Hand-over after the visit to the regional bomb squad

They want a tracked bomb disposal robot, driven by radio, to look at, lift and disrupt suspect packages while the crew stays back. The maker sells through dealers and expects 100 a year. Dealers do the repairs with ordinary hand tools and want batteries and other wear items that they can buy locally.

**Getting there**
- Doorways 810 mm clear.
- In the van, arm folded: 1,750 mm long, 1,550 mm high with aerials fitted.
- No more than 240 kg empty.
- 4 km/h on a road, and 15° ramps for as long as they last.
- Stairs up to 35°, nosings about 340 mm apart.

**Working**
- Lift 11 kg at full stretch, with the grip at least 1.2 m ahead of the machine.
- Take hold of things 250 mm wide.
- A camera view from 1.6 m above the floor.
- Carry 10 kg of the squad's own tools.
- Fire their disruptor over its two-wire line. No single fault may fire it.
- If power fails, the arm must not drop, and the crew must be able to fold it by hand.

**Supply and surroundings**
- 24 V, because their vans charge at that, and two hours of mixed work.
- Rain, mud, grit and knocks against door frames.

**Money and shop**
- Build cost about €35,000, so that the dealer's price stays under €90,000.
- The maker is a plate, tube and bar machining firm. It won't pay for a mould, die or casting pattern for any single part, and two fitters build every machine.

The designer's answer:

**Stairs want length, corridors don't**

Nosings 340 mm apart mean that the machine must span at least two pitches, or it rocks from step to step. A fixed track that long would do it, but it scrubs its whole length in every turn. I choose a short hull with axles 360 mm apart and a swinging track, an articulator, at each corner. With these laid out, the tip axles stand 2 × (180 + 394) = 1,148 mm apart, over three pitches. Raised, they leave the turning to the short middle.

For the road I add pneumatic tyres, 336 mm across, on the same four axles. A 600 W motor at 3,000 rpm, through 20:1 and 63/32 teeth, turns an axle at 76 rpm. That is 4.8 km/h on tyres but only 3.7 km/h on the belts, so tyres meet the road speed. An 8 mm pin releases each wheel for stairs.

Adding up the groups gives about 207 kg: hull 68, batteries 22, axles and wheels 33, articulators 33, torso 9, arm 36, mast and head 6. My own aim was 181 kg, which this tally misses, so I design for the heavier figure. With load and tools that is 228 kg. A 15° ramp needs 228 × 9.81 × sin 15° = 579 N, and two drives at 65 N m give 774 N on the tyres. Stairs at 35° need 1,283 N. The belts give 1,016 N continuously and 1,875 N at the 120 N m short-time rating, so a staircase is a short-time job.

Each side has one travel motor. An outer belt couples its two axles, and an inner lane on each sprocket drives the articulator's belt. Turning one side round makes the other, so the fitters learn one assembly.

An articulator has to swing about an axle that is itself turning. I bolt its plate to a steel sleeve round the axle, carried in bronze bushes. Four pivot motors would cost twice as much as two, so one motor drives each pair and a 7075 tie bar carries the far plate along. The price is range: I stop at 60° up, because a few degrees higher the front bar would strike the torso base.

**Holding 11 kg out there**

The shoulder is 265 mm ahead of the hull's middle. Links of 450 and 395 mm, a wrist of 892 mm to the jaw tips and 150 mm of extension put the tips about 1,465 mm beyond the tracks. The load sits 1.824 m from the shoulder. With the links' estimated masses:

- shoulder: (11 × 1.82 + 14 × 1.30 + 11 × 0.65 + 11 × 0.25) × 9.81 = 472 N m, against 520 rated
- elbow: 287 N m against 350
- wrist pitch: 168 N m against 350

Linear actuators are cheap, but the shoulder must swing 210° to fold back over the hull, and a single pushrod loses its lever long before that. Strain-wave gears would fit, but three of them would take too much of a €35,000 build. Each joint is instead a 140 mm drum holding two planetary stages in one ring, 24:1, with spur gears that an ordinary gear shop can cut. The three drums are alike, so their pieces run at 300 a year or more. Ahead of each sits a bought gearmotor with a 40:1 self-locking worm. It holds the arm without power, and a 10 mm hexagon on the worm shaft takes a crank. One degree of joint takes 40 × 24 / 360 = 2.7 turns: slow, but it folds the arm.

An arm that dies swung sideways must first come back in line, or it can't be folded over the hull. So the torso's gearmotor has the same worm and stub, behind an M20 plug in the front plate, and the driving camera sits 20 mm off centre to leave the way free. A 10 mm socket on a 125 mm extension reaches it from ahead of the deck. A quarter turn of the torso takes 40 × 60 / 18 / 4 = 33 turns, and even with the loaded arm stretched across a 15° slope the crank needs only 122 × 18 / 60 / 40 = 0.9 N m before friction.

The slow sun is the hard-worked piece. Its stage carries 20/24 of the ring's torque, so each planet passes 472 × 20 / 24 / 0.054 / 3 = 2,430 N, or about 350 MPa at the sun's tooth root over a 15 mm face. That calls for case-hardened 16MnCr5. The links are 90 × 70 × 4 mm tube in 6063. At the 9 mm screw holes by the shoulder they see 472,000 / 24,700 = 19 MPa; the size is there for stiffness and to house the cables.

Stretched out on its tyres the robot would tip: 52 kg m ahead of the front axle against 33 behind it. The front articulators must go down about 8° first. They then carry (228 × 0.36 + 52 − 33) / 0.75 = 135 kg, or 516 N m at the pivot, against 590 rated.

The jaws stay parallel on four-bar links and open 300 mm. A screw pulls a double rack with 2,450 N, which gives 2,450 / 2 × 27 / 150 = 220 N at the jaws. With rubber at a friction of 0.5, two faces hold 220 N against the load's 108 N. Roll is endless, so the grip motor is fed through a slip ring.

**Seeing, and firing only on purpose**

A fixed post with a camera at 1.6 m won't go into a 1,550 mm van. Three box tubes telescope instead. An actuator lifts the middle one by 305 mm and a wire rope doubles that, taking the camera's tilt axis from 1,194 to 1,804 mm. Even if all 6 kg rode on the inner tube, the actuator would need 2 × 6 × 9.81 = 118 N of its 500, before friction.

The firing posts stay shorted and cut off on both poles until a key, an arming relay and a firing relay are all closed. Of these, the main processor works only the firing relays. A second one works the arming relay, and only while the firing relays are off.

**Made from plate, tube and bar**

Castings are out, because each would need a pattern. The hull is bolted 6061 plate. Its sides are 12 mm thick to seat the 70 mm pivot bushes, and in steel each would weigh about 11 kg instead of 4. Flat pieces are laser-cut and then drilled or bored. The battery and tool trays, battery cover and radio case are folded from 2 mm 5052, with corner reliefs. Wheel axles and their pivot sleeves are turned from 42CrMo4. Rollers and sliding collars are machined acetal, which needs no mould.

Two 12 V 35 Ah lead-acid batteries give 24 V. Lithium would save weight, but dealers can buy this size anywhere, and it costs less.

The arm's harness loops round the shoulder and elbow in conduit on the left, and round the wrist as a plain cable. The shoulder motor's lead comes up the torso's axis, and a pin in a groove stops the torso at 90° each way before the conduit winds up. A coiled cable bridges the extension.

The fitters build each side on the bench with its sleeves, axles and motors, then join the sides with floor, end plates and tie bars. Boards, deck and batteries follow, then running gear and belts, torso and arm link by link, mast and radio, and last the wheels and tool tray. The belts have pinned splices, so a dealer changes one without removing a sprocket.

**Check against the note**

- Doorway: met, 734 mm over the tyres against 810.
- Van: met, under 1,600 mm long folded against 1,750, and 1,400 mm high over the aerial against 1,550.
- Mass: met on the 207 kg tally against 240; to be weighed.
- Road speed: met, 4.8 km/h against 4.
- Ramp: 774 N against 579 N leaves 195 N for rolling and belt drag; to be tested.
- Stairs: enough force at the short-time rating; grip, balance and motor heating to be tested.
- 11 kg at full stretch: reach met, 1.4 m to the middle of the grip against 1.2. Joint torques suffice on estimated masses, but the shoulder's by only a tenth, so the arm must be weighed before that counts; gear teeth, load sharing and the torso bearing are to be tested.
- 250 mm grip: met, 300 mm.
- Camera height: met, 1,804 mm against 1,600.
- Tools: met at rest. 10 kg puts about 20 MPa into the tray brackets at their upper screw holes, and 5052-H32 yields at about 160; shocks to be tested.
- Firing: separate keys, relays and processors. That no single fault fires it isn't shown yet; single faults have to be worked through on the finished circuit, then tested one by one.
- Power failure: worms hold the arm, and the crank brings the torso back in line and folds the three pitch joints; effort, and creep of the worms under shaking, to be tested.
- Supply: 24 V, met. Two hours: 840 Wh allows 420 W on average at best, and lead-acid gives less at that rate. To be tested.
- Rain, mud and knocks: seals, glands and drains are in place; to be tested. The battery box is vented, so this is no wading machine.
- Build cost: not costed. Shared drums, paired pivots, lead-acid batteries and parts without moulds serve it, but only a priced parts list with shop hours can show the €35,000 and the dealer's €90,000.
- Two fitters, 100 a year: not shown; the fitting hours per machine have to be added up.
- No moulds, dies or patterns: holds only if the box tubes and the studded belts can be had without tooling of their own; to be checked. The steel rims are spun over a former that the shop can turn itself.
- Repairs with hand tools: belts, wheels and batteries, yes; a hull drive, no, so missed there. Each drive must come out through the floor on a plate of its own, pinion and all; the bulkhead's posts and stiffness have to be worked out for that.
- Wear items: batteries, tyres and ball bearings are common sizes. The studded belts, bushes, rollers and wear shoes aren't, so that is missed and dealers must hold spares. For the buyer: would a spare set with every machine do, at its extra cost?

Some weak spots stay open. With the wheels off, the axle stubs still make it 684 mm wide, and more with the tray on. In that state a loaded arm stretched out sideways tips it: about 38 kg m lies outside the track's edge and less than that inside. The crew must then lift to the front. Standing high on both articulator pairs with the loaded arm out asks about 645 N m of the front pair, above its rating, so the crew raises the robot with the arm folded. The folded arm must also stay in line, as 8° of swing to one side drives its elbow motor into the mast's actuator. I can't leave all this to the crew's memory: the controller must block every pose that tips the machine, forward on its tyres too, overloads its articulators or swings the arm into the mast, which takes sensors for pose, hull tilt and fitted wheels, and limits still to be worked out, on slopes as well. The model that follows has neither these sensors and limits nor the hull drives' own plates, and it can't be released without them. Slewing a stretched arm across a 15° slope takes 122 N m against 110 rated and 170 peak, so before release the torso needs a stronger gearmotor, or a time limit in the controller worked out from the motor's heating. As drawn, the arm has no encoders, so the operator judges its pose by camera, and changing a hull drive means taking a side off, which is workshop work.

design.py (build123d, millimetres) builds the pieces and their assembly, and ends with product, the parts list, where each made piece names the folder of its shop programs. Its other words: bodies: what moves as one, the first standing still; joins: how the copies of a body hold; joints: a tree, each at 0 in the pose drawn; stops: copies that meet at the end of a range; loops: pins that close a linkage; couples: gears, screws, belts and cables; rolls: how it runs on the floor; cables: drawn only; order: each copy with the way it comes from, and how far; show: about six seconds of the product at work; along: threaded on before the wire is fixed; yearly: how many are made in a year; spec: the ratings, loads, sizes and flows of such a product; drives: what moves each axis; tools: tool points with their payload; tolerances: datums, sizes and fits that matter, by piece. Part 1 of 5:

FILE: design.py
from contextlib import contextmanager
from functools import cache
from math import acos, asin, atan2, cos, degrees, hypot, pi, radians, sin, tan

from build123d import *

# x is the robot's right, y forward, z up.
# Screws and threaded fittings go in with locking and sealing compound; the hull's plates, the torso base and the head's shell and cap are bedded in flange sealant.

# ---------------------------------------------------------------- sizes
PITCH = {2: 0.4, 3: 0.5, 4: 0.7, 5: 0.8, 6: 1, 8: 1.25, 10: 1.5}
CLEAR = {2: 2.4, 3: 3.4, 4: 4.5, 5: 5.5, 6: 6.6, 8: 9, 10: 11}
PRESS, SEAT_FIT, SLIP, BACKLASH, WASHER = 0.04, 0.02, 0.06, 0.12, 1.6
DOWEL_FIT, TUBE_PLAY = 0.02, 0.4  # undersize reamers for m6 dowels; room for the scatter of an extruded bore
EDGE_BREAK = 0.3  # brushed by hand on the ends of tubes too long for the tumbler
SEAL, GROOVE_W, GROOVE_DEEP = 4, 5, 2.7  # sponge strip, squeezed by a third
SOCKET_GASKET, POST_GASKET, LID_GASKET = (2.5, 2), (1.5, 1.2), (1.5, 1)  # free and squeezed
MAGNET_D, MAGNET_L, MAGNET_SEAT, SENSOR_L = 6, 6, 6.1, 22  # a Hall sensor meets a north pole at one end of a range and a south pole at the other
UP, DOWN, RIGHT, LEFT, FORE, AFT = (0, 0, 1), (0, 0, -1), (1, 0, 0), (-1, 0, 0), (0, 1, 0), (0, -1, 0)
CUT = Mode.SUBTRACT


def polar(r, angle):
    return r * cos(radians(angle)), r * sin(radians(angle))


def circle(d, count, start=0):
    return [polar(d / 2, start + 360 * k / count) for k in range(count)]


def grid(xs, ys):
    return [(x, y) for x in xs for y in ys]


def both(*values):
    return [s * v for v in values for s in (-1, 1)]


def on_z(z, points):
    return [(x, y, z) for x, y in points]


def on_y(y, points):
    return [(x, y, z) for x, z in points]


def on_x(x, points):
    return [(x, y, z) for y, z in points]


CENTRE = [(0, 0)]

# Hull
HULL_X, HULL_Y, NOSE_Y = 120, 290, 350
FLOOR_Z, WALL_Z, RIM_Z, DECK_Z = 70, 76, 299, 305
SIDE_T, END_T, DECK_T = 12, 10, 6
INNER_X, SEAM_X, SEAM_Y = HULL_X - SIDE_T, HULL_X - SIDE_T / 2, HULL_Y - 5.5
WHEELBASE = 360  # a main belt of 38 studs is 3.7 slack with its rollers down
AXLE_Y, AXLE_Z = WHEELBASE / 2, 168
END_SCREWS, END_FEET = (244, 282), both(70)
FLOOR_SCREWS = both(85, 255)
HATCH_SCREWS, BASE_SCREWS = (-195, -135, -45, 45, 135), (175, 228, 268)
HATCH_Y, HATCH_L, HATCHWAY = -30, 368, (198, 342)
BULKHEAD_OUT, BULKHEAD_T, BULKHEAD_TOP = -44, 8, 256
POSTS = grid(both(110), (94, 242)) + grid(both(261), (131, 205))
POST_D, POST_PILOT, PILOT_L, TAIL_BORE = 24, 12, 2.8, 68
PINION_GAP = 95
DRIVE_BOLTS = grid(both(35), both(35))
TRAVEL_GEARS, PIVOT_GEARS, TORSO_GEARS = (2, 63, 32), (2.5, 57, 19), (2, 60, 18)  # module, wheel, pinion
GEAR_W, DRIVE_SHAFT, PIVOT_SHAFT, TORSO_SHAFT = 18, 20, 25, 14
GUIDE_SCREWS, GUIDE_BACK, GUIDE_SHELF, GUIDE_TOP = grid(both(14), (96, 118)), 10, WALL_Z + 10, 128
TENSION_Z, TENSION_T, TENSION_SCREWS, TAKE_UP = 295, 10, grid([0], (160, 220)), (-16, 26)  # the rollers' travel takes up 17.5 of belt
TENSION_ROLLERS, TENSION_R, TENSION_BORE = both(78), 18, 14
BRACKET_Y, BRACKET_SCREWS = 124, (266, 286)
SPEAKER_Y, SPEAKER_Z, SPEAKER_FOOT, SPEAKER_T = -165, 440, 268, 5
SPEAKER_SCREWS, SPEAKER_FEET = grid([0], both(25)), grid(both(11), [SPEAKER_FOOT - SPEAKER_Z])
SIDE_MOUNTS = {1: grid(both(BRACKET_Y), BRACKET_SCREWS), -1: [(x - SPEAKER_Y, SPEAKER_FOOT) for x, _ in SPEAKER_FEET]}  # tray on the right, speaker on the left
LATCH_Z, LATCH_SPAN = 288, 60
REAR_SCREWS, DRIVE_CAMERA_X, DRIVE_CAMERA_Y, NOSE_GLAND = [-y for y in BASE_SCREWS[1:]], 20, 322, (65, 279)  # the camera leaves the way to the torso's crank free
SOCKETS = [(44, -262), (44, -230)]
DATA_Z, DATA_SCREWS = 185, grid(both(36), [0])
LAMPS = [(80, -224), (97, -224)]
STOP_Z, CHARGE_AT, MASTER_AT, ARMING_AT, DRAIN_AT = 548, (88, -258), (14, 270), (14, 232), (-45, 92)
TRAY_SCREWS = grid(both(HULL_X + BULKHEAD_OUT - BULKHEAD_T / 2), both(122))
BOARD_L, BOARD_W, BOARD_T, STANDOFF = 96, 76, 1.6, 8
BOARD_HOLES = grid(both(43), both(33))
BOARDS = {"Controller board": [(52, -164)], "Axis board": [(-52, -164), (-52, -80), (52, -80)], "Bridge board": [(-52, 2), (52, 2)]}
SUPPLY_PLUG, SUPPLY_LEAD, LINK_PLUG, TRAY_WAY = (-40, 0), (-12, 0), (41, 0), (40, 54)
AXIS_PLUGS, END_PLUG, BRIDGE_LEAD = grid(both(19), both(33)), (42, 16), (0, 36)
PLUG_ROWS = {-31: ("radio", "head", "arm", "drive camera", "microphone", "speaker"), 31: ("key", "stop", "brakes", "coil", "arming key", "tools")}
PLUG_PITCHES = (13, 12.5)
CONTROL_PLUGS = {name: (pitch * (k - 2.5), y) for (y, row), pitch in zip(PLUG_ROWS.items(), PLUG_PITCHES) for k, name in enumerate(row)} | {"lamps": (41, -16)}
CONTACTOR_AT, FUSES_AT, DIODE_AT, EARS = (58, 151), (58, 91), (58, 198), grid(both(36), [0])
HEAT_PADS, CLINCH_HOLE = {"Controller board": [], "Axis board": both(22), "Bridge board": [10]}, 5.4
BOX_Y, BOX_Z, BOX_L, BOX_H, SHEET = -44, DECK_Z + DECK_T, 340, 146, 2  # the cover lifts past the shoulder motor
AIR_D, AIR_HOLES, AIR_PITCH = 10, 7, 14
AIR_ROWS = {1: (0, 12), -1: (55, 110)}  # middle and depth under the top: outlets behind the shoulder, inlets ahead of the mast
BATTERY = (195, 155, 130)  # U1 case lying on its side
BAR_W, CHOCK_H, BAR_SCREWS = 18, 10, grid(both(80), [0])
TERMINALS, TERMINAL_H, LUG_T, BOOT_H = grid(both(70), [100]), 3, 3, 9  # minus, plus
PACK_SOCKETS, PACK_EARS, PACK_WAY, PACK_PLUG = both(32), grid(both(21), [0]), (24, 8), (22, 70)
REST_Y, REST_H, BUFFER_H = -164, 66, 20
BEAM_T, REST_LEG_D, REST_LEGS = 10, 13, grid(both(INNER_X), [0])  # a beam 2 above the battery, on legs over the hull's sides, bears the stalled shoulder

# Running gear: x points out along the articulator, z out from the hull's side
BUSH_D, SLEEVE_D, AXLE_D, TIE_BAR_D = 70, 60, 25, 25
BUSH_PLAY, BUSH_PRESS, DIMPLE = 0.14, 0.09, (-10, 0, 66)  # a bush closes in when it is pressed
JOURNAL_D, GEAR_SEAT, TRAVEL_HUB, SLEEVE_KEYS = SLEEVE_D - BUSH_PLAY, 58, 40, 4
THRUST_Z, THRUST_T, PIVOT_W, SLEEVE_SEAL_Z = -14, 3, 26, 2
BUSH_END_PLAY = 0.7  # inboard, for the scatter of the rolled articulator plate; the tie bar sets the pair's own play
TIE_FLANGE, TIE_SCREWS = 6, circle(48, 4, 45)
PLATE_IN, PLATE_OUT = 6, 18
SLEEVE_BOLTS = circle(80, 6, 30)
AXLE_END, WHEEL_MID, PIN_AT = -53, 182, 209
SPROCKET_R, SPROCKET_HOLES, TIP_HOLES = 125, 20, 16
BELT_T, CLEAT_H, CLEAT_W = 6, 8, 24
STUD_D, STUD_TIP, STUD_H, STUD_HOLE = 16, 12, 7, 20
STUD_PITCH = 2 * pi * (SPROCKET_R + BELT_T / 2) / SPROCKET_HOLES
TIP_R = STUD_PITCH * TIP_HOLES / 2 / pi - BELT_T / 2
SHORT_LANE, MAIN_LANE = (22, 64), (67, 102)
TIP_X, ROLLER_R, ROLLER_BORE, IDLER_AT = 394, 36, 30, (198, 33)
RUN_SLOPE = asin((SPROCKET_R - TIP_R) / TIP_X)
ROAD_WHEELS = [(x, x * tan(RUN_SLOPE) - (SPROCKET_R - ROLLER_R) / cos(RUN_SLOPE)) for x in (168, 264)]
ARTICULATOR_POSE = -1.5
ARTICULATOR_SWING, PIVOT_SENSOR_R = (-90, 60), 58  # above 60 degrees the tie bars would meet the torso base and the mast
PIVOT_SENSOR = 7.5  # degrees above level
PIVOT_MAGNETS = [polar(PIVOT_SENSOR_R, PIVOT_SENSOR - end) for end in ARTICULATOR_SWING]
SPROCKET_BOLTS, WHEEL_BOLTS, DISC_SCREWS = circle(70, 6, 30), circle(72, 4, 45), circle(54, 3)
TIP_WINDOWS = circle(156, 9)
FLANGE_BORE, FLANGE_SCREWS = 224, circle(2 * SPROCKET_R - 8, 10, 9)
TYRE_R, TYRE_W, BEAD_R = 168, 130, 76  # 13 x 5.00-6 tyre on the 6 inch bead seat
WELL_R, WELL_FLOOR, WELL_EDGE = 60, 10, 26  # drop centre: a bead lies in it while its far side is levered over the flange
RIM_LINE, RIM_T, RIM_BEND = [(22.75, 0), (WELL_R, 0), (WELL_R, WELL_FLOOR), (BEAD_R, WELL_EDGE), (BEAD_R, 43), (87, 46)], 2, 7
RIM_HOLES = circle(94, 2, 90)
VALVE_AT, VALVE_WAY, VALVE_HOLE = ((WELL_R + BEAD_R) / 2, 0, (WELL_FLOOR + WELL_EDGE) / 2), (WELL_FLOOR - WELL_EDGE, 0, BEAD_R - WELL_R), 11.5  # TR412 snap-in valve in the well's flank

# Torso
TORSO_Y, BASE_H, SHOULDER_Z, TABLE_TOP = 265, 75, 478, 15
SLEW_INNER, SLEW_OUTER = circle(65, 8, 22.5), circle(105, 8, 22.5)  # RU85 bolt circles
TORSO_PINION_ANGLE = 234
TORSO_PINION = polar(TORSO_GEARS[0] * sum(TORSO_GEARS[1:]) / 2, TORSO_PINION_ANGLE)
TORSO_BOLTS = grid(both(22), both(22))
TORSO_CRANK = (-36, 20, -27)  # where the worm's stub leaves the gearmotor; it looks ahead
CRANK_WAY = (TORSO_PINION[0] + TORSO_CRANK[1], DECK_Z - DECK_T + TORSO_CRANK[2])
LAND_TOP, LEDGE_TOP, TABLE_SCREWS_Z, TORQUE_CHEEK_T = 19, 5, 12, 16  # both cheeks butt against the turntable's land
CHEEK_FEET, LEDGE_SCREWS, LEAD_WAY, LEAD_FLOOR = both(10, 30), (-28, 0, 28), 10, 6
TORSO_SWING, STOP_R = 90, 65.5  # a pin in a groove keeps the conduit from winding up
TABLE_FOOT, SLEW_SEAL, SLEW_GAP = 0.6, (140, 3), 2.6  # a greased O-ring, stretched round a step under the turntable, runs on the base
TRUNK_AT = (-92, -64)

# Pitch joints: x points along the link, z along the axis
UPPER_ARM, FOREARM = 450, 395
POSE = (157.5, 30, -42)
SWINGS = {"shoulder": (-28, 182), "elbow": (-140, 40), "wrist pitch": (-90, 90)}  # from the fork's x
SENSOR_R, SENSORS = 52, {"shoulder": 272, "elbow": 180, "wrist pitch": 180}  # in the left cheeks
MAGNETS = {name: [polar(SENSOR_R, SENSORS[name] - end) for end in swing] for name, swing in SWINGS.items()}
MAGNET_Z, SENSOR_GLAND = -43, (-185, -22)
LINK_W, LINK_H, LINK_T, CHEEK_T = 90, 70, 4, 12
NECK_Z, NECK_Y = (LINK_W - TUBE_PLAY) / 2 - LINK_T, (LINK_H - TUBE_PLAY) / 2 - LINK_T
DRUM_D, NECK_END, TUBE_START, FORK_GAP, PLUG_L = 140, 130, 80, 100, 70
PLUG_PLAY = 0.1  # the plug backs the tube's walls under the cheeks, and is milled to each lot of tube
PLUG_Z = (LINK_W - PLUG_PLAY) / 2 - LINK_T
MODULE, SUN, PLANET = 1.5, 18, 27
RING = SUN + 2 * PLANET
RING_D, PLANET_W, SLOW_STAGE, FAST_STAGE = 122, 15, -15.5, 8.5
SUN_HEX, PLANET_BORE, HEX_START = 17, 12, 58
DRIVE_HEX, HEX_PLAY = 10, 0.15  # the input shaft slides into the gearmotor's hollow shaft
PLANET_PINS = circle(MODULE * (SUN + PLANET), 3)
PIN_SHORT, THRUST_D, THRUST_L, THRUST_PROUD = 0.5, 10, 4.8, 0.2  # pins end inside their planets; bronze pads leave the slow sun 0.3 each way
COVER_SCREWS, CASE_BOLTS = [polar(65, 6), *circle(130, 6)[1:]], circle(54, 4, 45)  # one screw out of step clocks the cover
SPIDER_DOWELS, SPIDER_BOLTS = circle(52, 2), [p for start in (45, 90, 135) for p in circle(52, 2, start)]
NECK_SCREWS = grid((92, 118), [0])
CHEEK_BOLTS, CHEEK_DOWELS = grid((-155, -115), both(17)), grid((-159, -111), [0])  # the dowels' holes are reamed with cheek, tube and plug screwed together, which stay a set
JUNCTION_X, JUNCTION_SCREWS, JUNCTION_CAPS = 205, grid(both(57), both(27)), on_y(-35, grid((-26, 0, 26), (14, 40)))
FITTINGS = {UPPER_ARM: (155, 252), FOREARM: (148, 186)}
GLAND_BACK = 205

# Wrist: stations along its axis, from the wrist pitch axis
STROKE, WRIST_TUBE_END, SLIDE_START, SLIDE_END, GUIDE_L = 150, 420, 138, 425, 45
SLIDE_W, SLIDE_H, SLIDE_T = 70, 50, 3
SLIDE_PLAY, MAST_PLAY = (0.1, 0.25), (0.3, 0.6)  # a guide's held and sliding face; the slide's are milled to each lot of tube
EXTEND_FACE, NUT_AT = 220, 248
THRUST_AT, THRUST_END, SCREW_HUB, HUB_SCREW_Z = (0, 16), 20, [(10, 4.1), (22, 15.9)], 8.5  # from the motor's face
SLEEVE_SCREWS, MOTOR_SCREWS = circle(51, 4, 45), circle(30, 4, 45)
HOUSING_AT, HOUSING_L, HOUSING_R = 433, 100, 42
ROLL_GEARS, ROLL_SHAFT, ROLL_SEAT = (1.5, 48, 22), 12, 44
ROLL_MOTOR, ROLL_FACE, ROLL_SCREWS, ROLL_PINION = (42, 88), 37, circle(32, 4, 45), (6, 22)  # the pinion's ends are measured from the motor's face
ROLL_GAP = ROLL_GEARS[0] * sum(ROLL_GEARS[1:]) / 2
HOUSING_TOP, HOUSING_SCREWS = 79, grid((-35, 72), both(35))
GRIP_FACE, FLANGE_AT = 114, 142
SPINDLE_END, SPINDLE_BORE, ROTOR_D, COUPLING_T, COUPLING_GRIP = 17, 37, 8, 5, 0.6
PALM_SCREWS = grid(both(35), (-11, 3))
POST_PLATE_X, POST_PLATE_SCREWS = 175, grid(both(32), both(28))
BINDING_POSTS, COIL_SOCKET = grid([-18], (-18, 0, 18)), (14, 0)
POST_BLOCK_H, POST_GLANDS = 25, on_y(34, grid((0, 18, -18), [11]))  # arm lead, aiming camera, extension motor
CAMERA_EARS = grid(both(28), [0])
SIGHT_X, SIGHT_OUT, SIGHT_T, SIGHT_H, SIGHT_SCREWS = 290, 72, 6, 25, grid(both(12), [-30])

# Gripper: x points along the fingers, from the line of the finger gears
PALM_BACK, PALM_FRONT, PALM_Y, PALM_Z, LID_T = -46, 46, 78, 18, 8
FINGER_Y, OUTER_OFFSET, FINGER_L, FINGER_T = 36, (-22, 32), 150, 6
FINGER_TEETH, FINGER_HEX, SHUT_ANGLE, OPENING = 36, 12, -5, 71
RACK_BACK, RACK_FRONT, RACK_LINE = -40, 7, FINGER_Y - MODULE * FINGER_TEETH / 2
RACK_STROKE = radians(OPENING) * MODULE * FINGER_TEETH / 2
OVERTRAVEL = 2  # room behind the rack, so that the jaws meet first
OUTER_PIVOTS = grid([OUTER_OFFSET[0]], both(FINGER_Y + OUTER_OFFSET[1]))
LID_SCREWS = grid([36], both(22, 66)) + grid([-35], both(20))

# Mast and head
MAST_AT, MAST_T, MAST_GAP, MAST_STAGE, COLLAR_L = (-55, -278), 3, 4, 305, 30
MAST_TUBES = {"outer": (80, 54, 313, 895), "middle": (66, 40, 313, 945), "inner": (52, 26, 313, 1030)}
MAST_PLATE_T, ACTUATOR_X, PULLEY_X, ROPE_R, ROPE_END = 8, 66, -37, 8, COLLAR_L + 6
FOOT_SCREWS = grid([-SEAM_X], REAR_SCREWS) + grid((-50, 14), [-228])
MAST_WAY, MAST_LEADS, SEALED_WAY, TAIL_T = (MAST_AT[0], -271), (0, -4.5, 4.5), 16, 10
MAST_TURNS, ACTUATOR_TURNS = 80, 36  # the raised mast draws its retractile leads to four times their closed length
TAIL_SCREWS = [(MAST_AT[0] + x, 262) for x in both(20)]
PIN_HEAD, PIN_SHANK, PEGS = 8, 5, both(14)  # what holds the guides
PAN_BASE_H, PAN_SCREWS = 45, grid(both(29), both(29))
HEAD_X, HEAD_Y, HEAD_FOOT, HEAD_SEAM, SHELF_Z, HEAD_TOP, TILT_Z = 56, 80, 48, 58, 77, 180, 156
HEAD_T, HEAD_R = 3, 8
PAN_GEARS, PAN_BORE = (1, 26, 18), 6 + SLIP
PAN_GAP = PAN_GEARS[0] * sum(PAN_GEARS[1:]) / 2
SHELF_SCREWS, PAN_MOTOR_SCREWS = [(-19, 24), (19, -24)], grid(both(8.5), [0])
TILT_SCREWS = grid(both(10), (-19, 9))
HEAD_GLAND = (-8, -HEAD_Y / 2, 106)
TILT_LOOP = 105  # behind the tilt axis: the camera's lead stays slack at both ends of the tilt
CAMERA_L, CAMERA_H, CAMERA_W, CAMERA_GAP = 120, 68, 68, 11
CAMERA_SCREWS, BLOCK_SCREWS = grid(both(54), both(28)), grid((-25, 15), [35])
CAMERA_LID_T, CAMERA_GLANDS, CAMERA_VENT = 3, both(7), 35

# Radio box and tool tray
RADIO_W, RADIO_H, RADIO_D, RADIO_Y, RADIO_Z = 236, 175, 103, -390, 455
RADIO_SCREWS = grid(both(37, 111), both(80.5)) + grid(both(111), [0])
FRAME_T, RADIO_WAY = 8, (RADIO_W - 40, RADIO_H - 40)
RADIO_X, BRACKET_T, BRACKET_R = 70, 8, 12
RADIO_FEET, RADIO_STAY = grid(both(25), (120, 170)), grid(both(25), (252, 290))
AERIALS, AERIAL_IN, RADIO_GLAND = (-70, 0), 60, -10
VENT_AT, RADIO_GUSSET = (55, 62), (70, 60, 5)
RADIOS, RADIO_EARS = both(50), grid([0], both(40))
TRAY_W, TRAY_L, TRAY_H, TRAY_AT = 232, 320, 52, (250, -5, 356)
TRAY_BOLTS = (50, 200)


# ---------------------------------------------------------------- features
def aim(point, way):
    return Location(Plane(origin=point, z_dir=way))


def boss(points, way, d, length, mode=Mode.ADD):
    with Locations(*[aim(p, way) for p in points]):
        Cylinder(d / 2, length, align=(Align.CENTER, Align.CENTER, Align.MIN), mode=mode)


def drill(points, way, d, depth):
    boss(points, way, d, depth, CUT)


def lead_in(points, way, d, size=0.5):
    with Locations(*[aim(p, way) for p in points]):
        Cone(d / 2 + size, d / 2, size, align=(Align.CENTER, Align.CENTER, Align.MIN), mode=CUT)


def drill_point(points, way, d):
    with Locations(*[aim(p, way) for p in points]):
        Cone(d / 2, 0, 0.3 * d, align=(Align.CENTER, Align.CENTER, Align.MIN), mode=CUT)


def seat(points, way, d, depth):
    drill(points, way, d, depth)
    lead_in(points, way, d)


def tap(points, way, m, depth):
    """A blind thread, and the tap drill's run beyond it."""
    drill(points, way, m, depth)
    drill(points, way, m - PITCH[m], depth + 2 * PITCH[m])


def countersink(points, way, m, depth, d=0):
    """Seat for an ISO 10642 head, on a clearance hole or one of diameter d."""
    d = d or CLEAR[m]
    drill(points, way, d, depth)
    lead_in(points, way, d, 1.12 * m - d / 2)


def pad(sketch, z0, z1, mode=Mode.ADD):
    extrude(Plane.XY.offset(z0) * sketch, z1 - z0, dir=UP, mode=mode)


def oblong(x0, x1, y0, y1, r=0):
    with BuildSketch() as s:
        with Locations(((x0 + x1) / 2, (y0 + y1) / 2)):
            RectangleRounded(x1 - x0, y1 - y0, r) if r else Rectangle(x1 - x0, y1 - y0)
    return s.sketch


def block(x0, x1, y0, y1, z0, z1, r=0, mode=Mode.ADD):
    pad(oblong(x0, x1, y0, y1, r), z0, z1, mode)


def slab(w, h, z0, z1, r=0, mode=Mode.ADD):
    block(-w / 2, w / 2, -h / 2, h / 2, z0, z1, r, mode)


def hexagon(flats):
    with BuildSketch() as s:
        RegularPolygon(flats / 2, 6, major_radius=False)
    return s.sketch


def spun(points, mode=Mode.ADD):
    with BuildSketch(Plane.XZ) as s:
        Polygon(*points, align=None)
    revolve(s.sketch, Axis.Z, mode=mode)


def groove(d, z0, z1):
    spun([(d / 2, z0), (d / 2 + 5, z0), (d / 2 + 5, z1), (d / 2, z1)], CUT)


def turned(z, outside, inside=(), edge=0.5):
    """A round body from z upward: steps of (diameter, up to z) outside and inside, with the outer corners chamfered."""
    def stairs(steps):
        return [(d / 2, h) for (d, top), low in zip(steps, [z] + [s[1] for s in steps]) for h in (low, top)]
    ring = [Vector(p) for p in stairs(outside) + stairs(inside or [(0, outside[-1][1])])[::-1]]
    points = []
    for a, b, c in zip(ring[-1:] + ring, ring, ring[1:] + ring[:1]):
        if edge and b.X and (b - a).cross(c - b).Z > 0 and min((b - a).length, (c - b).length) > 2.4 * edge:
            points += [b + (a - b).normalized() * edge, b + (c - b).normalized() * edge]
        else:
            points.append(b)
    spun([(p.X, p.Y) for p in points])


@cache
def teeth(module, count, internal=False):
    """20 degree involute outline with a tooth on +x; internal: the room inside a ring gear."""
    r = module * count / 2
    base = r * cos(radians(20))
    root, tip = (r - 0.9 * module, r + 1.25 * module) if internal else (r - 1.25 * module, r + module)
    thick = pi * module / 2 + (BACKLASH if internal else -BACKLASH)

    def half(at):
        roll = acos(min(base / at, 1))
        return degrees(thick / 2 / r + tan(radians(20)) - radians(20) - tan(roll) + roll)
    low = max(root, base)
    edges = []
    for k in range(count):
        mid = 360 * k / count
        for s in (-1, 1):
            edges.append(Edge.make_three_point_arc(*[polar(at, mid + s * half(at)) for at in (low, r, tip)]))
            if low > root:
                edges.append(Edge.make_line(polar(root, mid + s * half(low)), polar(low, mid + s * half(low))))
        edges.append(Edge.make_line(polar(tip, mid - half(tip)), polar(tip, mid + half(tip))))
        edges.append(Edge.make_line(polar(root, mid + half(low)), polar(root, mid + 360 / count - half(low))))
    return Face(Wire(edges))


KEYS = {12: (4, 1.8), 14: (5, 2.3), 20: (6, 2.8), 25: (8, 3.3), GEAR_SEAT: (8, 3.3)}  # DIN 6885 width and depth in the hub; the hollow sleeve takes four small keys


def keyed_bore(d, z0, z1, count=1):
    w, deep = KEYS[d]
    seat([(0, 0, z0)], UP, d, z1 - z0)
    lead_in([(0, 0, z1)], DOWN, d)
    for k in range(count):
        pad(Rot(0, 0, 360 * k / count) * oblong(0, d / 2 + deep, -w / 2, w / 2), z0, z1, CUT)


def keyseat(d, z, length, turn=0):
    """DIN 6885 seat, 8 wide and 4 deep."""
    with BuildSketch(Plane((*polar(d / 2 - 4, turn), z), UP, (*polar(1, turn), 0))) as s:
        SlotOverall(length, 8)
    extrude(s.sketch, 6, mode=CUT)


def wrap(wheels, out=0):
    """The closed line round wheels (x, y, radius), anticlockwise; a negative radius is passed on its inner side."""
    wheels = [(Vector(x, y), r + out) for x, y, r in wheels]
    spans = []
    for (a, ra), (b, rb) in zip(wheels, wheels[1:] + wheels[:1]):
        heading = atan2((b - a).Y, (b - a).X) + asin((ra - rb) / (b - a).length)
        normal = Vector(sin(heading), -cos(heading))
        spans.append((a + normal * ra, b + normal * rb))
    return Wire([e for (p, q), (n, _) in zip(spans, spans[1:] + spans[:1]) for e in (Edge.make_line(p, q), Edge.make_tangent_arc(q, q - p, n))])


def channel(width, height, t):
    with BuildSketch() as s:
        with Locations((0, height)):
            RectangleRounded(width, 2 * height, 2 * t)
            RectangleRounded(width - 2 * t, 2 * height - 2 * t, t, mode=CUT)
            Rectangle(2 * width, 2 * height, align=(Align.CENTER, Align.MIN), mode=CUT)
    return s.sketch


CORNER_GAP, RELIEF = 0.4, 1


def folded_pan(w, l, h, t=SHEET):
    """Four walls folded up from a floor on z = 0, bend radius t; ears on the y walls close the corners."""
    extrude(Plane.XZ * channel(w, h, t), l / 2 - 2 * t - RELIEF, both=True)
    extrude(Plane.YZ * channel(l, h, t), w / 2 - 2 * t - RELIEF, both=True)
    for x in (-w / 2, w / 2 - t):
        block(x, x + t, t + CORNER_GAP - l / 2, l / 2 - t - CORNER_GAP, 2 * t + RELIEF, h)
    for y in (-l / 2, l / 2 - t):
        block(t / 2 - w / 2, w / 2 - t / 2, y, y + t, 2 * t + RELIEF, h)


def folded_angle(width, reach, drop, t):
    """A shelf under z = 0 that reaches along +x, and a leg that hangs at x = 0."""
    with BuildSketch(Plane.XZ) as s:
        Polygon((0, 0), (0, -drop), (t, -drop), (t, -t), (reach, -t), (reach, 0), align=None)
        fillet(s.vertices().sort_by_distance((t, -t, 0))[0], BRACKET_R)
        fillet(s.vertices().sort_by_distance((0, 0, 0))[0], BRACKET_R + t)
    extrude(s.sketch, width / 2, both=True)


def band(opening, width, z0, z1, mode=Mode.ADD):
    """The line of a seal, 5 outside an opening."""
    w, h = (size + 10 for size in opening)
    with BuildSketch() as s:
        RectangleRounded(w + width, h + width, 9 + width / 2)
        RectangleRounded(w - width, h - width, 9 - width / 2, mode=CUT)
    pad(s.sketch, z0, z1, mode)


def box_tube(w, h, t, z0, z1):
    slab(w, h, z0, z1, t)
    slab(w - 2 * t, h - 2 * t, z0, z1, mode=CUT)


# ---------------------------------------------------------------- hull
def make_side_plate():
    with BuildPart() as p:
        block(-HULL_Y, HULL_Y, WALL_Z, RIM_Z, -SIDE_T, 0)
        seat(on_z(0, grid(both(AXLE_Y), [AXLE_Z])), DOWN, BUSH_D, SIDE_T)
        countersink(on_z(0, grid(both(SEAM_Y), END_SCREWS)), DOWN, 4, SIDE_T)
        countersink(on_z(0, POSTS), DOWN, 8, SIDE_T, POST_PILOT)
        drill(on_z(0, GUIDE_SCREWS + TENSION_SCREWS), DOWN, 8, SIDE_T)
        drill(on_z(0, SIDE_MOUNTS[1] + SIDE_MOUNTS[-1]), DOWN, 5, SIDE_T)
        drill([(0, LATCH_Z, 0)], DOWN, 4, SIDE_T)
        tap(on_y(WALL_Z, grid(FLOOR_SCREWS, [-SIDE_T / 2])), FORE, 5, 16)
        tap(on_y(RIM_Z, grid(both(*HATCH_SCREWS[:3]), [-SIDE_T / 2])), AFT, 4, 10)
        tap(on_y(RIM_Z, grid(both(*BASE_SCREWS), [-SIDE_T / 2])), AFT, 6, 18)
    return p.part


def end_plate():
    block(-INNER_X, INNER_X, WALL_Z, RIM_Z, -END_T, 0)
    for s in (-1, 1):
        tap(on_x(s * INNER_X, grid(END_SCREWS, [SEAM_Y - HULL_Y])), (-s, 0, 0), 4, 15)
    tap(on_y(WALL_Z, grid(END_FEET, [SEAM_Y - HULL_Y])), FORE, 4, 12)


def make_front_plate():
    with BuildPart() as p:
        end_plate()
        drill([(-NOSE_GLAND[0], NOSE_GLAND[1], 0)], DOWN, 8, END_T)  # drive camera's lead
        drill([(-CRANK_WAY[0], CRANK_WAY[1], 0)], DOWN, 20, END_T)  # M20 x 1.5, way to the torso's crank stub
    return p.part


def make_rear_plate():
    with BuildPart() as p:
        end_plate()
        drill([(RADIO_X + x, z, 0) for x, z in RADIO_STAY], DOWN, 6, END_T)
        drill(on_z(0, TAIL_SCREWS), DOWN, 8, END_T)
        tap([(x, DATA_Z, 0) for x, _ in DATA_SCREWS], DOWN, 3, 7)
        drill(on_z(0, [MASTER_AT, ARMING_AT, DRAIN_AT]), DOWN, 16, END_T)  # key switches and drain
    return p.part


def make_data_plate():
    with BuildPart() as p:
        slab(84, 32, 0, 1, 3)
        drill(on_z(0, DATA_SCREWS), UP, CLEAR[3], 1)
    return p.part


def make_floor():
    with BuildPart() as p:
        slab(2 * HULL_X, 2 * HULL_Y, 0, WALL_Z - FLOOR_Z, 2)
        countersink(on_z(0, grid(both(SEAM_X), FLOOR_SCREWS)), UP, 5, DECK_T)
        countersink(on_z(0, grid(END_FEET, both(SEAM_Y))), UP, 4, DECK_T)
    return p.part


def pack_ways(y, z0, z1):
    w, l = PACK_WAY
    for x in PACK_SOCKETS:
        block(x - w / 2, x + w / 2, y - l / 2, y + l / 2, z0, z1, 3, CUT)


PACK_SCREWS = [(x + dx, 0) for x in PACK_SOCKETS for dx, _ in PACK_EARS]


def make_hatch():
    with BuildPart() as p:
        slab(2 * HULL_X, HATCH_L, -DECK_T, 0, 3)
        band(HATCHWAY, GROOVE_W, -DECK_T, GROOVE_DEEP - DECK_T, CUT)
        drill([(x, y - HATCH_Y, 0) for x, y in grid(both(SEAM_X), HATCH_SCREWS)], DOWN, CLEAR[4], DECK_T)
        pack_ways(BOX_Y - HATCH_Y, -DECK_T, 0)
        with Locations((0, BOX_Y - HATCH_Y)):
            drill(on_z(0, BAR_SCREWS), DOWN, 6, DECK_T)
            drill(on_z(0, PACK_SCREWS), DOWN, 4, DECK_T)
    return p.part


def make_deck():
    with BuildPart() as p:
        block(-HULL_X, HULL_X, -HULL_Y, NOSE_Y, -DECK_T, 0, 3)
        drill(on_z(0, grid(both(SEAM_X), [*BASE_SCREWS, *REAR_SCREWS])), DOWN, CLEAR[6], DECK_T)
        block(*both(HATCHWAY[0] / 2), HATCH_Y - HATCHWAY[1] / 2, HATCH_Y + HATCHWAY[1] / 2, -DECK_T, 0, 4, CUT)  # way to the boards and the fuses
        drill(on_z(0, grid(both(SEAM_X), HATCH_SCREWS)), DOWN, CLEAR[4], DECK_T)
        drill(on_z(0, FOOT_SCREWS[2:]), DOWN, 6, DECK_T)
        drill(on_z(0, SOCKETS + [CHARGE_AT]), DOWN, 16, DECK_T)
        drill(on_z(0, LAMPS), DOWN, 8, DECK_T)
        drill([(*MAST_WAY, 0)], DOWN, SEALED_WAY, DECK_T)
        drill([(DRIVE_CAMERA_X + x, DRIVE_CAMERA_Y, 0) for x, _ in CAMERA_EARS], DOWN, 4, DECK_T)
        with Locations((0, TORSO_Y)):
            drill([(*TRUNK_AT, 0)], DOWN, 24, DECK_T)
            drill([(0, 0, 0)], DOWN, LEAD_WAY, DECK_T)
            with Locations(TORSO_PINION):
                drill([(0, 0, 0)], DOWN, 28.4, DECK_T)
                countersink(on_z(0, TORSO_BOLTS), DOWN, 5, DECK_T)
    return p.part


def make_bulkhead():
    with BuildPart() as p:
        block(-136, 136, WALL_Z + 2, BULKHEAD_TOP, -BULKHEAD_T, 0, 6)
        block(-276, 276, AXLE_Z - 58, AXLE_Z + 58, -BULKHEAD_T, 0, 14)
        block(-28, 28, 100, 234, -BULKHEAD_T, 0, 12, CUT)
        seat(on_z(0, grid(both(AXLE_Y), [AXLE_Z])), DOWN, TAIL_BORE - SEAT_FIT, BULKHEAD_T)  # inner support of each corner
        countersink(on_z(-BULKHEAD_T, POSTS), UP, 8, BULKHEAD_T, POST_PILOT)
        with Locations((AXLE_Y, AXLE_Z)):
            drill([(*polar(PIVOT_SENSOR_R, PIVOT_SENSOR), 0)], DOWN, 8, BULKHEAD_T)
        with Locations(*grid(both(AXLE_Y - PINION_GAP), [AXLE_Z])):
            drill([(0, 0, 0)], DOWN, 40.4, BULKHEAD_T)
            countersink(on_z(0, DRIVE_BOLTS), DOWN, 8, BULKHEAD_T)
        tap([(y, BULKHEAD_TOP, -BULKHEAD_T / 2) for _, y in TRAY_SCREWS[:2]], AFT, 4, 10)
    return p.part


def make_bulkhead_post():
    length = -BULKHEAD_OUT - SIDE_T
    with BuildPart() as p:
        turned(-PILOT_L, [(POST_PILOT - SLIP / 2, 0), (POST_D, length), (POST_PILOT - SLIP / 2, length + PILOT_L)], [(8, length + PILOT_L)], 0.3)
    return p.part


def make_board_tray():
    with BuildPart() as p:
        block(-104, 104, -205, 46, 0, SHEET, 4)
        block(-84, -64, 30, 132, 0, SHEET, 4)
        block(8, 104, 30, DIODE_AT[1] + 12, 0, SHEET, 4)
        drill(on_z(0, TRAY_SCREWS), UP, CLEAR[4], SHEET)
        drill([(*TRAY_WAY, 0)], UP, 14, SHEET)
        with Locations(*sum(BOARDS.values(), [])):
            drill(on_z(0, BOARD_HOLES), UP, 4.2, SHEET)
        with Locations(CONTACTOR_AT, FUSES_AT, DIODE_AT):
            drill(on_z(0, EARS), UP, CLINCH_HOLE, SHEET)
    return p.part


def make_board():
    with BuildPart() as p:
        slab(BOARD_L, BOARD_W, 0, BOARD_T)
        drill(on_z(0, BOARD_HOLES), UP, 3.2, BOARD_T)
    return p.part


make_controller_board = make_axis_board = make_bridge_board = make_board
BATTERY_TRAY = (BATTERY[0] + 2 * SHEET + 1, 2 * BATTERY[1] + BAR_W + 2 * SHEET + 1, 25)


def make_battery_tray():
    with BuildPart() as p:
        folded_pan(*BATTERY_TRAY)
        drill(on_z(0, BAR_SCREWS), UP, CLEAR[6], SHEET)
        for x in PACK_SOCKETS:
            block(x - 27, x + 27, -BAR_W / 2, BAR_W / 2, 0, SHEET, 3, CUT)  # the sockets seal on the hatch itself
    return p.part


def make_socket_gasket():
    with BuildPart() as p:
        slab(52, 16, 0, SOCKET_GASKET[0], 3)
        slab(*PACK_WAY, 0, SOCKET_GASKET[0], 3, CUT)
        drill(on_z(0, PACK_EARS), UP, CLEAR[4], SOCKET_GASKET[0])
    return p.part


def make_battery_chock():
    with BuildPart() as p:
        turned(0, [(BAR_W, CHOCK_H)], [(CLEAR[6], CHOCK_H)])
    return p.part


def make_battery_pad():
    with BuildPart() as p:
        slab(25, 230, 0, 16, 3)  # squeezed to 12
    return p.part


def make_battery_cover():
    """Its corners are TIG-welded shut; charging gas leaves by the holes in its ends, and the tray drains under its rim."""
    with BuildPart() as p:
        folded_pan(2 * HULL_X, BOX_L, BOX_H)
        drill([(0, REST_Y - BOX_Y, 0)], UP, CLEAR[5], SHEET)
        for s in (-1, 1):
            drill([(s * HULL_X, -BOX_Y, BOX_Z + BOX_H - LATCH_Z - LATCH_SPAN)], (-s, 0, 0), CLINCH_HOLE, SHEET)
        for s, (x, z) in AIR_ROWS.items():
            drill([(x + AIR_PITCH * (k - AIR_HOLES // 2), s * BOX_L / 2, z) for k in range(AIR_HOLES)], (0, -s, 0), AIR_D, SHEET)
    return p.part


def make_arm_rest():
    with BuildPart() as p:
        turned(0, [(40, REST_H)])
        tap([(0, 0, 0)], UP, 5, 16)
        tap([(0, 0, REST_H)], DOWN, 8, 25)
    return p.part


def make_rest_beam():
    with BuildPart() as p:
        with BuildSketch() as s:
            half = [(INNER_X + 8, 15), (30, 35), (-30, 35), (-INNER_X - 8, 15)]
            Polygon(*half, *[(-x, -y) for x, y in half], align=None)
            fillet(s.vertices(), 6)
        extrude(amount=BEAM_T)
        countersink(on_z(0, CENTRE), UP, 5, BEAM_T)
        countersink(on_z(BEAM_T, REST_LEGS), DOWN, 5, BEAM_T)
    return p.part


def make_rest_leg():
    with BuildPart() as p:
        boss([(0, 0, 0)], DOWN, REST_LEG_D, BOX_H - SHEET - BEAM_T)
        tap([(0, 0, 0)], DOWN, 5, 12)
    return p.part


def make_tool_tray():
    with BuildPart() as p:
        folded_pan(TRAY_W, TRAY_L, TRAY_H)
        drill([(HULL_X + x - TRAY_AT[0], y - TRAY_AT[1], 0) for x, y in grid(TRAY_BOLTS, both(BRACKET_Y))], UP, CLEAR[5], SHEET)
    return p.part


TRAY_BRACKET, RADIO_BRACKET = (36, 220, 100, BRACKET_T), (80, 190, 220, BRACKET_T)


def make_tray_bracket():
    with BuildPart() as p:
        folded_angle(*TRAY_BRACKET)
        drill(on_z(0, grid(TRAY_BOLTS, [0])), DOWN, 5, BRACKET_T)
        drill([(0, 0, z - TRAY_AT[2]) for z in BRACKET_SCREWS], RIGHT, CLEAR[5], BRACKET_T)
    return p.part


def make_speaker_bracket():
    with BuildPart() as p:
        block(-25, 25, SPEAKER_FOOT - SPEAKER_Z - 12, STOP_Z - SPEAKER_Z + 22, 0, SPEAKER_T, 4)
        drill([(0, STOP_Z - SPEAKER_Z, 0)], UP, 16, SPEAKER_T)  # stop button, in the open above the tracks
        countersink(on_z(SPEAKER_T, SPEAKER_FEET), DOWN, 5, SPEAKER_T)
        countersink(on_z(0, SPEAKER_SCREWS), UP, 5, SPEAKER_T)
    return p.part


def make_radio_bracket():
    with BuildPart() as p:
        folded_angle(*RADIO_BRACKET)
        drill([(y, x, 0) for x, y in RADIO_FEET], DOWN, CLEAR[6], BRACKET_T)
        drill([(0, x, z - RADIO_Z) for x, z in RADIO_STAY], RIGHT, CLEAR[6], BRACKET_T)
    return p.part


RADIO_BOLTS = [(RADIO_X + x, y + HULL_Y + RADIO_Y) for x, y in RADIO_FEET]


def make_radio_case():
    with BuildPart() as p:
        folded_pan(RADIO_W, RADIO_H, RADIO_D)
        drill(on_y(RADIO_H / 2, grid(AERIALS, [AERIAL_IN])), AFT, 16.5, SHEET)
        drill([(RADIO_GLAND, -RADIO_H / 2, AERIAL_IN)], FORE, 16.5, SHEET)
        drill(on_y(-RADIO_H / 2, RADIO_BOLTS), FORE, CLEAR[6], SHEET)
        with Locations(*grid(RADIOS, [0])):
            drill(on_z(0, RADIO_EARS), UP, CLEAR[4], SHEET)
    return p.part


def make_radio_gusset():
    length, height, t = RADIO_GUSSET
    with BuildPart() as p:
        with BuildSketch():
            Polygon((0, 0), (length, 0), (length, 6), (6, height), (0, height), align=None)
        extrude(amount=t)
    return p.part


def make_radio_frame():
    with BuildPart() as p:
        slab(RADIO_W, RADIO_H, 0, FRAME_T, 3)
        slab(*RADIO_WAY, 0, FRAME_T, 4, CUT)
        band(RADIO_WAY, GROOVE_W, FRAME_T - GROOVE_DEEP, FRAME_T, CUT)
        tap(on_z(FRAME_T, RADIO_SCREWS), DOWN, 3, 5)
    return p.part


def make_radio_lid():
    with BuildPart() as p:
        slab(RADIO_W, RADIO_H, 0, SHEET, 3)
        drill(on_z(0, RADIO_SCREWS), UP, CLEAR[3], SHEET)
        drill([(*VENT_AT, 0)], UP, 8, SHEET)
    return p.part


# ---------------------------------------------------------------- running gear
def make_pivot_bush():
    with BuildPart() as p:
        turned(THRUST_Z + BUSH_END_PLAY, [(BUSH_D + BUSH_PRESS, 0), (92, PLATE_IN - 0.2)], [(SLEEVE_D, PLATE_IN - 0.2)])
    return p.part


def make_tail_bush():
    with BuildPart() as p:
        turned(-BULKHEAD_T, [(TAIL_BORE - SEAT_FIT + BUSH_PRESS, 0), (74, 1.5)], [(GEAR_SEAT, 1.5)])
    return p.part


PLAIN_END, CLIP_T, CLIP_GROOVE = -24, 2, 2.15


def sleeve(start, steps, clip_d, clip_z):
    """Seats for two 6005 bearings and a lip seal; grooves for a DIN 471 ring, for grease and for an O-ring."""
    turned(start, [*steps, (JOURNAL_D, PLATE_OUT), (98, 27), (58, 53)], [(47 - SEAT_FIT, start + 12), (41, 34), (47 - SEAT_FIT, 53)])
    groove(clip_d - 3, clip_z - CLIP_GROOVE, clip_z)
    groove(SLEEVE_D - 2, -8, -5.5)
    groove(SLEEVE_D - 4, SLEEVE_SEAL_Z - 1.6, SLEEVE_SEAL_Z + 1.6)
    drill(on_z(PLATE_OUT, SLEEVE_BOLTS), UP, CLEAR[8], 9)


def make_plain_sleeve():
    with BuildPart() as p:
        sleeve(PLAIN_END, [], SLEEVE_D, THRUST_Z - THRUST_T)
    return p.part


SLEEVE_KEY = (-26.7, 25)
AXLE_KEYS = [(-37, 22), (80, 40), (150, 40)]


def make_driven_sleeve():
    with BuildPart() as p:
        sleeve(AXLE_END, [(GEAR_SEAT - BUSH_PLAY, THRUST_Z - PIVOT_W - 1), (GEAR_SEAT - SLIP / 2, THRUST_Z)], GEAR_SEAT, THRUST_Z - PIVOT_W)
        for k in range(SLEEVE_KEYS):
            keyseat(GEAR_SEAT, *SLEEVE_KEY, 360 * k / SLEEVE_KEYS)
    return p.part


def wheel_axle(gear_seat, keys):
    with BuildPart() as p:
        turned(AXLE_END + 0.5, [*gear_seat, (AXLE_D, 46), (32, 54), (AXLE_D - SLIP, 222)])
        for z, length in keys:
            keyseat(AXLE_D, z, length)
        tap([(0, 0, AXLE_END + 0.5)], UP, 8, 18)
        drill([(0, -15, PIN_AT)], FORE, 8.1, 30)
        drill([DIMPLE], LEFT, 8.1, 3)  # for the sprocket hub's set screw
    return p.part


def make_axle():
    return wheel_axle([(AXLE_D - 0.04, PLAIN_END)], AXLE_KEYS)


def make_plain_axle():
    return wheel_axle([], AXLE_KEYS[1:])


def make_bearing_spacer():
    with BuildPart() as p:
        turned(-12, [(30, 34)], [(AXLE_D + 0.1, 34)])
    return p.part


def make_tip_spacer():
    with BuildPart() as p:
        turned(36, [(26, 52)], [(20.1, 52)])
    return p.part


def make_axle_spacer():
    with BuildPart() as p:
        turned(0, [(32, PLAIN_END - AXLE_END)], [(AXLE_D + 0.1, PLAIN_END - AXLE_END)])
    return p.part


def make_axle_washer():
    with BuildPart() as p:
        turned(0, [(32, 6)])
        countersink([(0, 0, 6)], DOWN, 8, 6)
    return p.part


def make_travel_gear():
    length = PLAIN_END - AXLE_END
    with BuildPart() as p:
        turned(0, [(TRAVEL_HUB, length - 1), (32, length)])  # the hub runs in a 16008 bearing
        pad(teeth(*TRAVEL_GEARS[:2]), length - 1 - GEAR_W, length - 1)
        keyed_bore(AXLE_D, 0, length)
        drill(on_z(0, circle(80, 6, 30)), UP, 25, length)
    return p.part


def make_travel_pinion():
    with BuildPart() as p:
        pad(teeth(*TRAVEL_GEARS[::2]), 0, GEAR_W)
        keyed_bore(DRIVE_SHAFT, 0, GEAR_W)
    return p.part


def make_pivot_gear():
    with BuildPart() as p:
        pad(teeth(*PIVOT_GEARS[:2]), 0, PIVOT_W)
        keyed_bore(GEAR_SEAT, 0, PIVOT_W, SLEEVE_KEYS)
        drill(on_z(0, circle(98, 8, 22.5)), UP, 22, PIVOT_W)
        drill(on_z(0, PIVOT_MAGNETS), UP, MAGNET_SEAT, MAGNET_L - 1)
    return p.part


def make_pivot_pinion():
    with BuildPart() as p:
        pad(teeth(*PIVOT_GEARS[::2]), 0, 28)
        keyed_bore(PIVOT_SHAFT, 0, 28, 2)
    return p.part


def stud_holes(radius, count, lane, wall):
    with PolarLocations(0, count):
        drill([(radius + 1, 0, sum(lane) / 2)], LEFT, STUD_HOLE, wall + 2)

def make_sprocket():
    d = 2 * SPROCKET_R
    with BuildPart() as p:
        turned(19, [(d + 10, 21.5), (d, 64.5), (d + 10, 66.5), (d, 102.5), (FLANGE_BORE - 0.6, 105)], [(d - 16, 98), (44, 105)])
        tap(on_z(102.5, FLANGE_SCREWS), DOWN, 4, 9)
        countersink(on_z(105, SPROCKET_BOLTS), DOWN, 6, 7)
        for lane in (SHORT_LANE, MAIN_LANE):
            stud_holes(SPROCKET_R, SPROCKET_HOLES, lane, 8)
    return p.part


def make_sprocket_flange():
    with BuildPart() as p:
        turned(0, [(2 * SPROCKET_R + 10, 2.5)], [(FLANGE_BORE, 2.5)], 0)
        drill(on_z(0, FLANGE_SCREWS), UP, CLEAR[4], 2.5)
    return p.part


def make_sprocket_hub():
    with BuildPart() as p:
        turned(54, [(48, 85), (88, 98), (43.8, 107)])
        keyed_bore(AXLE_D, 54, 107)
        drill(on_z(85, SPROCKET_BOLTS), UP, 6, 13)
        drill([DIMPLE], LEFT, 8, 15)
    return p.part


def make_wheel_hub():
    with BuildPart() as p:
        turned(107 - WHEEL_MID, [(45, -14), (96, -RIM_T), (45, PIN_AT - 4.5 - WHEEL_MID)])
        keyed_bore(AXLE_D, 107 - WHEEL_MID, PIN_AT - 4.5 - WHEEL_MID)
        drill(on_z(-14, WHEEL_BOLTS), UP, 8, 12)
    return p.part


def make_rim_half():
    with BuildPart() as p:
        with BuildSketch(Plane.XZ):
            with BuildLine():
                FilletPolyline(*RIM_LINE, radius=RIM_BEND)
                offset(amount=RIM_T, side=Side.LEFT)
            make_face()
        revolve(axis=Axis.Z)
        drill(on_z(0, WHEEL_BOLTS + RIM_HOLES), UP, CLEAR[8], RIM_T)
    return p.part


def make_valve_rim_half():
    with BuildPart() as p:
        add(make_rim_half())
        drill([VALVE_AT], VALVE_WAY, VALVE_HOLE, 2 * RIM_T)
    return p.part


def make_articulator_plate():
    t = PLATE_OUT - PLATE_IN
    with BuildPart() as p:
        pad(Face(wrap([(0, 0, 62), (*ROAD_WHEELS[0], 22), (*ROAD_WHEELS[1], 32), (TIP_X, 0, 42), (*IDLER_AT, 30)])), -t / 2, t / 2)
        drill([(0, 0, t / 2)], DOWN, SLEEVE_D + 0.4, t)
        drill(on_z(t / 2, SLEEVE_BOLTS + [IDLER_AT, ROAD_WHEELS[0]]), DOWN, 8, t)
        drill([(*ROAD_WHEELS[1], t / 2)], DOWN, CLEAR[8], t)
        with Locations(Rot(0, 0, -ARTICULATOR_POSE) * Pos(-AXLE_Y, -AXLE_Z)):
            drill(on_z(t / 2, POSTS[-2:]), DOWN, 20, t)  # way to the bulkhead's end screws
        with Locations(ROAD_WHEELS[1]):
            drill(on_z(t / 2, TIE_SCREWS), DOWN, 6, t)
        with BuildSketch():
            with Locations((TIP_X, 0)):
                SlotOverall(28, 12)  # belt tension
        extrude(amount=t, both=True, mode=CUT)
    return p.part


def make_tie_bar():
    half = HULL_X + PLATE_IN
    root = half - TIE_FLANGE
    end = [(TIE_BAR_D / 2, root - 25), (18, root), (29.5, root), (30, root + 0.5), (30, half - 0.5), (29.5, half), (0, half)]
    with BuildPart() as p:
        spun([(r, -z) for r, z in end[::-1]] + end)
        for s in (-1, 1):
            tap([(0, 0, s * half)], (0, 0, -s), 8, 18)
            drill(on_z(s * half, TIE_SCREWS), (0, 0, -s), CLEAR[6], TIE_FLANGE)
    return p.part


def make_tip_wheel():
    d = 2 * TIP_R
    with BuildPart() as p:
        turned(21.5, [(d, 64.5), (d + 8, 67)], [(42 - SEAT_FIT, 36), (37, 52), (42 - SEAT_FIT, 67)])  # two 6004 bearings
        with BuildSketch(Plane.XY.offset(21.5)):
            Circle(TIP_R - 7)
            Circle(33, mode=CUT)
        extrude(amount=41, mode=CUT)
        drill(on_z(67, TIP_WINDOWS), DOWN, 22, 5)
        tap(on_z(21.5, DISC_SCREWS), UP, 3, 9)
        stud_holes(TIP_R, TIP_HOLES, SHORT_LANE, 7)
    return p.part


def make_tip_disc():
    with BuildPart() as p:
        turned(0, [(2 * TIP_R + 8, 2.5)], [(32, 2.5)], 0)
        drill(on_z(0, TIP_WINDOWS), UP, 22, 2.5)
        countersink(on_z(0, DISC_SCREWS), UP, 3, 2.5)
    return p.part


def make_tip_axle():
    with BuildPart() as p:
        turned(PLATE_OUT, [(30, 22), (26, 24), (20, 63.8)])
        tap([(0, 0, PLATE_OUT)], UP, 10, 16)
        tap([(0, 0, 63.8)], DOWN, 6, 12)
    return p.part


def make_tip_cap():
    with BuildPart() as p:
        turned(0, [(26, 3.5), (48, 6.5)])
        countersink([(0, 0, 6.5)], DOWN, 6, 6.5)
    return p.part


def make_idler():
    with BuildPart() as p:
        turned(18.3, [(100, 21.5), (2 * ROLLER_R, 64.5), (100, 67.7)], [(ROLLER_BORE, 67.7)])
    return p.part


def make_road_wheel():
    d = 2 * ROLLER_R
    with BuildPart() as p:
        turned(18.3, [(d + 8, 21.5), (d, 33), (d - 2 * STUD_H - 4, 53), (d, 64.5), (d + 8, 67.7)], [(ROLLER_BORE, 67.7)])
    return p.part


def make_roller_stud():
    with BuildPart() as p:
        turned(PLATE_OUT, [(ROLLER_BORE - 0.2, 68), (40, 71)])
        countersink([(0, 0, 71)], DOWN, 8, 53)
    return p.part


SHOE_SCREWS, SHOE_SOLE = grid(both(14), [sum(MAIN_LANE) / 2]), AXLE_Z - SPROCKET_R + 1
SHOE_GROOVE = SHOE_SOLE + STUD_H + 2


def make_guide_bracket():
    """x lies along the hull, y points out from it."""
    with BuildPart() as p:
        with BuildSketch(Plane.YZ):
            Polygon((0, WALL_Z), (MAIN_LANE[1], WALL_Z), (MAIN_LANE[1], GUIDE_SHELF + 2), (GUIDE_BACK + 8, GUIDE_TOP), (0, GUIDE_TOP), align=None)
        extrude(amount=34, both=True)
        block(-28, 28, GUIDE_BACK, MAIN_LANE[1] + 20, GUIDE_SHELF, GUIDE_TOP, 6.5, CUT)
        drill(on_y(0, GUIDE_SCREWS), FORE, CLEAR[8], GUIDE_BACK)
        drill(on_z(WALL_Z, SHOE_SCREWS), UP, 6, GUIDE_SHELF - WALL_Z)
    return p.part


def make_belt_guide():  # a wear shoe, which a step only presses against its bracket
    with BuildPart() as p:
        block(-34, 34, *MAIN_LANE, SHOE_SOLE, WALL_Z)
        fillet(p.edges().filter_by(Axis.Y).group_by(Axis.Z)[0], 8)
        block(-34, 34, (sum(MAIN_LANE) - STUD_HOLE) / 2, (sum(MAIN_LANE) + STUD_HOLE) / 2, SHOE_SOLE, SHOE_GROOVE, mode=CUT)
        countersink(on_z(SHOE_GROOVE, SHOE_SCREWS), UP, 6, WALL_Z - SHOE_GROOVE)
    return p.part


TENSION_FACE, TENSION_HEAD = 60, 105.5
TENSION_OUT = TENSION_FACE - TENSION_T


def make_tension_plate():
    left, right = TENSION_ROLLERS
    with BuildPart() as p:
        pad(Face(wrap([(right, 0, 9), (left, 0, 9), (0, -26, 18)])), 0, TENSION_T)
        block(-18, 18, TENSION_SCREWS[0][1] - TENSION_Z - TAKE_UP[1] - 15, 0, 0, TENSION_T, 10)
        drill(on_z(0, grid(TENSION_ROLLERS, [0])), UP, 6, TENSION_T)
        with BuildSketch():
            with Locations(*[(0, z - TENSION_Z - sum(TAKE_UP) / 2) for _, z in TENSION_SCREWS]):
                SlotCenterToCenter(TAKE_UP[1] - TAKE_UP[0], CLEAR[8], 90)
        extrude(amount=TENSION_T, mode=CUT)
    return p.part


def make_tension_roller():
    d, waist, (start, end) = 2 * TENSION_R, 2 * (TENSION_R - STUD_H - 1), MAIN_LANE
    with BuildPart() as p:
        turned(TENSION_FACE + 0.3, [(waist, start), (d, (start + end - STUD_HOLE) / 2), (waist, (start + end + STUD_HOLE) / 2), (d, end)], [(TENSION_BORE, end)])
    return p.part


def make_tension_stud():
    with BuildPart() as p:
        turned(TENSION_FACE, [(TENSION_BORE - 0.2, MAIN_LANE[1] + 0.3), (22, TENSION_HEAD)])
        countersink([(0, 0, TENSION_HEAD)], DOWN, 6, TENSION_HEAD - TENSION_FACE)
    return p.part


def make_tension_spacer():
    with BuildPart() as p:
        turned(0, [(POST_D, TENSION_OUT)], [(CLEAR[8], TENSION_OUT)])
    return p.part


# ---------------------------------------------------------------- torso
BASE_BACK, BASE_EDGE, BASE_CROWN, BASE_LEDGE, NAME_PLATE_Z = 155 - TORSO_Y, 33, 78, 28, 50
